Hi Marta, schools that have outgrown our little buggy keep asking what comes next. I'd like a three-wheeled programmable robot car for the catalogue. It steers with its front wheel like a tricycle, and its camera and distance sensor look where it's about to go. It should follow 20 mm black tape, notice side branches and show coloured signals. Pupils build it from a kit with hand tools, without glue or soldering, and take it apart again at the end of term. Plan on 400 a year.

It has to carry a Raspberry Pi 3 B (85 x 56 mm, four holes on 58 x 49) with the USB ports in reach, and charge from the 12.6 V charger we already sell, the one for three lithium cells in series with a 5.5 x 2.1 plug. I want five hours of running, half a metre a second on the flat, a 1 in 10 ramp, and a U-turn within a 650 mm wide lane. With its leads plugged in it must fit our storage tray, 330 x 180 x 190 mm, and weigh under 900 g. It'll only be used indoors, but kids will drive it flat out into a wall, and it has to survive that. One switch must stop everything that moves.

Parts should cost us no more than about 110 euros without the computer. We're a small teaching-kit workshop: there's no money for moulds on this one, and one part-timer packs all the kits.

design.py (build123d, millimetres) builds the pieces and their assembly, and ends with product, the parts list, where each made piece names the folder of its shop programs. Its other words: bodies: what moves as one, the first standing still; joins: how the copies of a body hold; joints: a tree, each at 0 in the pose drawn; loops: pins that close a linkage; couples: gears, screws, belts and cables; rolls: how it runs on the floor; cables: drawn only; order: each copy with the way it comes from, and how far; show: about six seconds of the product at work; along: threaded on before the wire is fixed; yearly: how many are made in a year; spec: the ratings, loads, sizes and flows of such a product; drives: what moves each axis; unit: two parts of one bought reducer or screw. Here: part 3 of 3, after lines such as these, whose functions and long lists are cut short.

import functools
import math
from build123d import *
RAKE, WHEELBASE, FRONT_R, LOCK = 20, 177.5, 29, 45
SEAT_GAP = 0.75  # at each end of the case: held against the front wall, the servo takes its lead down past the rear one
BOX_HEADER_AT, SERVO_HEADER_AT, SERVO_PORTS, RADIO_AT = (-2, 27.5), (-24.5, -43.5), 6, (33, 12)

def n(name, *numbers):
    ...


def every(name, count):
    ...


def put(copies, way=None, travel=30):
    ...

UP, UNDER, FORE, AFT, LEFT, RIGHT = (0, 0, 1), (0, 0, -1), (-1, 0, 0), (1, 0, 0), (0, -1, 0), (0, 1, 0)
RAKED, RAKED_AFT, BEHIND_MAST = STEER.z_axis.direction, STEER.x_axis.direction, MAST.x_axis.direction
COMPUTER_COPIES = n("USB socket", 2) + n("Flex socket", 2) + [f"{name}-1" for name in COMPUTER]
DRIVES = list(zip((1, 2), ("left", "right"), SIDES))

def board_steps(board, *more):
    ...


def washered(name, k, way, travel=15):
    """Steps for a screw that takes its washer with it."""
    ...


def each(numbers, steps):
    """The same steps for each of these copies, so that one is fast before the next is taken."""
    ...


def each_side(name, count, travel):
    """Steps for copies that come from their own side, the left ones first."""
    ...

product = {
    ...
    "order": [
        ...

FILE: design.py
        {"group": "neck", "steps": [
            put(["Neck plate-1"]), *each((1, 2, 3), lambda k: [put([f"Neck standoff-{k}"], RIGHT), *washered("Neck", k, LEFT)]),
            put(["Pivot plate-1"], RIGHT), put(["@floor"], RIGHT), put(["Neck plate-2"], RIGHT, 40), *each((4, 5, 6), lambda k: washered("Neck", k, RIGHT)),
            put(["@fork"], -RAKED, 20), put(["Stem-1"], RAKED), put(every("Fork screw", 2), -RAKED_AFT, 15),
        ]},
        put(["@neck"], FORE, 45), *each((1, 2), lambda k: washered("Tongue", k, UP, 50)),
        {"group": "servo", "steps": [
            put(["Servo seat-1"]), {"put": ["Servo-1", "Servo output-1"], "path": [list(RAKED_AFT * (0.1 - SEAT_GAP)), list(RAKED * 30)]}, put(every("Lug screw", 2), RAKED, 20),
        ]},
        put(["@servo"], UP, 40), put(every("Seat screw", 2), UP),
        {"group": "turntable", "steps": [put(["Turntable-1"]), put(["Servo horn-1"], -RAKED, 10), put(every("Horn screw", 2), RAKED, 10)]},
        put(["@turntable"], RAKED, 15), put(["Spline screw-1"], RAKED, 15),
        put(["Crossbar-1"], RAKED, 15), put(every("Stem screw", 2), RAKED, 15),
        *each((1, 2), lambda k: [put([f"Arm standoff-{k}"], -RAKED, 15), put([f"Crossbar screw-{k}"], RAKED, 15)]),
        {"group": "lamp board", "steps": board_steps("Lamp board-1")},
        {"group": "sonar board", "steps": board_steps("Sonar board-1", *every("Transducer mesh", 2))},
        {"group": "head", "steps": [
            put(["Mast-1"]), put(["@lamp board"], UP), *each((1, 2), lambda k: [put([f"Head standoff-{k}"], UP), {"put": [f"Ledge screw-{k}"], "path": [[0, 0, -12], [20, 0, 0]]}]),
            put(["@sonar board"], UP), put(every("Sonar screw", 2), UP),
            put(["Camera board-1", "Camera lens-1", "Camera plug-1"], BEHIND_MAST), put(every("Camera screw", 2), BEHIND_MAST, 15),
        ]},
        put(["@head"], RAKED), *each((1, 2), lambda k: [put([f"Arm standoff-{k + 2}"], -RAKED, 15), put([f"Mast screw-{k}"], RAKED, 15)]),
        *(step for k, hand, s in DRIVES for step in (
            {"group": f"{hand} rod", "steps": [put([f"Link rod-{k}"]), put([f"Ball eye-{k}", f"Ball-{k}"], -RAKED_AFT, 12), put([f"Ball eye-{k + 2}", f"Ball-{k + 2}"], RAKED_AFT, 12)]},
            put([f"@{hand} rod"], (0, s, 0), 20), put(n("Ball screw", k, k + 2), -RAKED, 15),
        )),
        # The line board comes after the rods, since it lies in the way of the driver for their screws
        {"group": "line board", "steps": [*board_steps("Line board-1"), put(["Six-way plug-1"], AFT, 12)]},
        put(["@line board"], UNDER, 30), *each((3, 4), lambda k: washered("Line", k, UNDER)),
        {"group": "boards", "steps": [
            *board_steps("Expansion board-1", *every("Servo pin", 3 * SERVO_PORTS)), put(["Radio module-1"], UP, 15),
            *each(range(1, 5), lambda k: [put([f"Computer standoff-{k}"], UP), put([f"Computer screw-{k}"], UNDER, 15)]),
            put(COMPUTER_COPIES, UP), put(n("Computer screw", 5, 6, 7, 8), UP), put(["Large heat sink-1", "Small heat sink-1"], UP, 20),
            {"group": "ribbon", "steps": [put(["Ribbon cable-1"]), put(every("Ribbon plug", 2), LEFT, 8)]}, put(["@ribbon"], UP, 40),  # its plugs come pressed shut over it
        ]},
        put(["@boards"], UP, 110), put(every("Board screw", 4), UP),
        put(n("Four-way plug", 1, 2) + ["USB plug-1"], AFT, 12), put(["Four-way plug-3", "Six-way plug-2"], FORE, 8), put(["Four-way plug-4", "Servo plug-1"], UP, 30), *each_side("Motor plug", 1, 10),
        # The cells come last, so that no loose battery lead is live. Each is pushed against its spring to pass the lip; the outer ones go in first, by way of the middle bay
        *({"put": [f"Cell-{k}"], "path": [[1, 0, 0], [0, 5 * s, -2.4], [0, 0, -40]]} for k, _, s in DRIVES), {"put": ["Cell-3"], "path": [[-1, 0, 0], [0, 0, -40]]},
    ],
    "show": [
        {"move": {"roll": 120}, "seconds": 1.5},
        {"move": {"steer": 35, "roll": 170}, "seconds": 1.2},
        {"move": {"steer": -35, "roll": 240}, "seconds": 1.6},
        {"light": True, "seconds": 0.4},
        {"move": {"steer": 0, "roll": 0}, "seconds": 1.8},
    ],
    "spec": {
        "grams": 754, "volts": 11.1, "run_hours": 5,
        "work": [{"drive": "steer", "by": "motor", "out": "fork", "travel": 2 * LOCK, "newtons": 30, "rated": 100}],
        "loads": [{"on": "Wheel tread-1", "newtons": 66, "way": AFT, "at": (-WHEELBASE - FRONT_R, 0, FRONT_R)}],  # a wall, met at full speed
    },
}
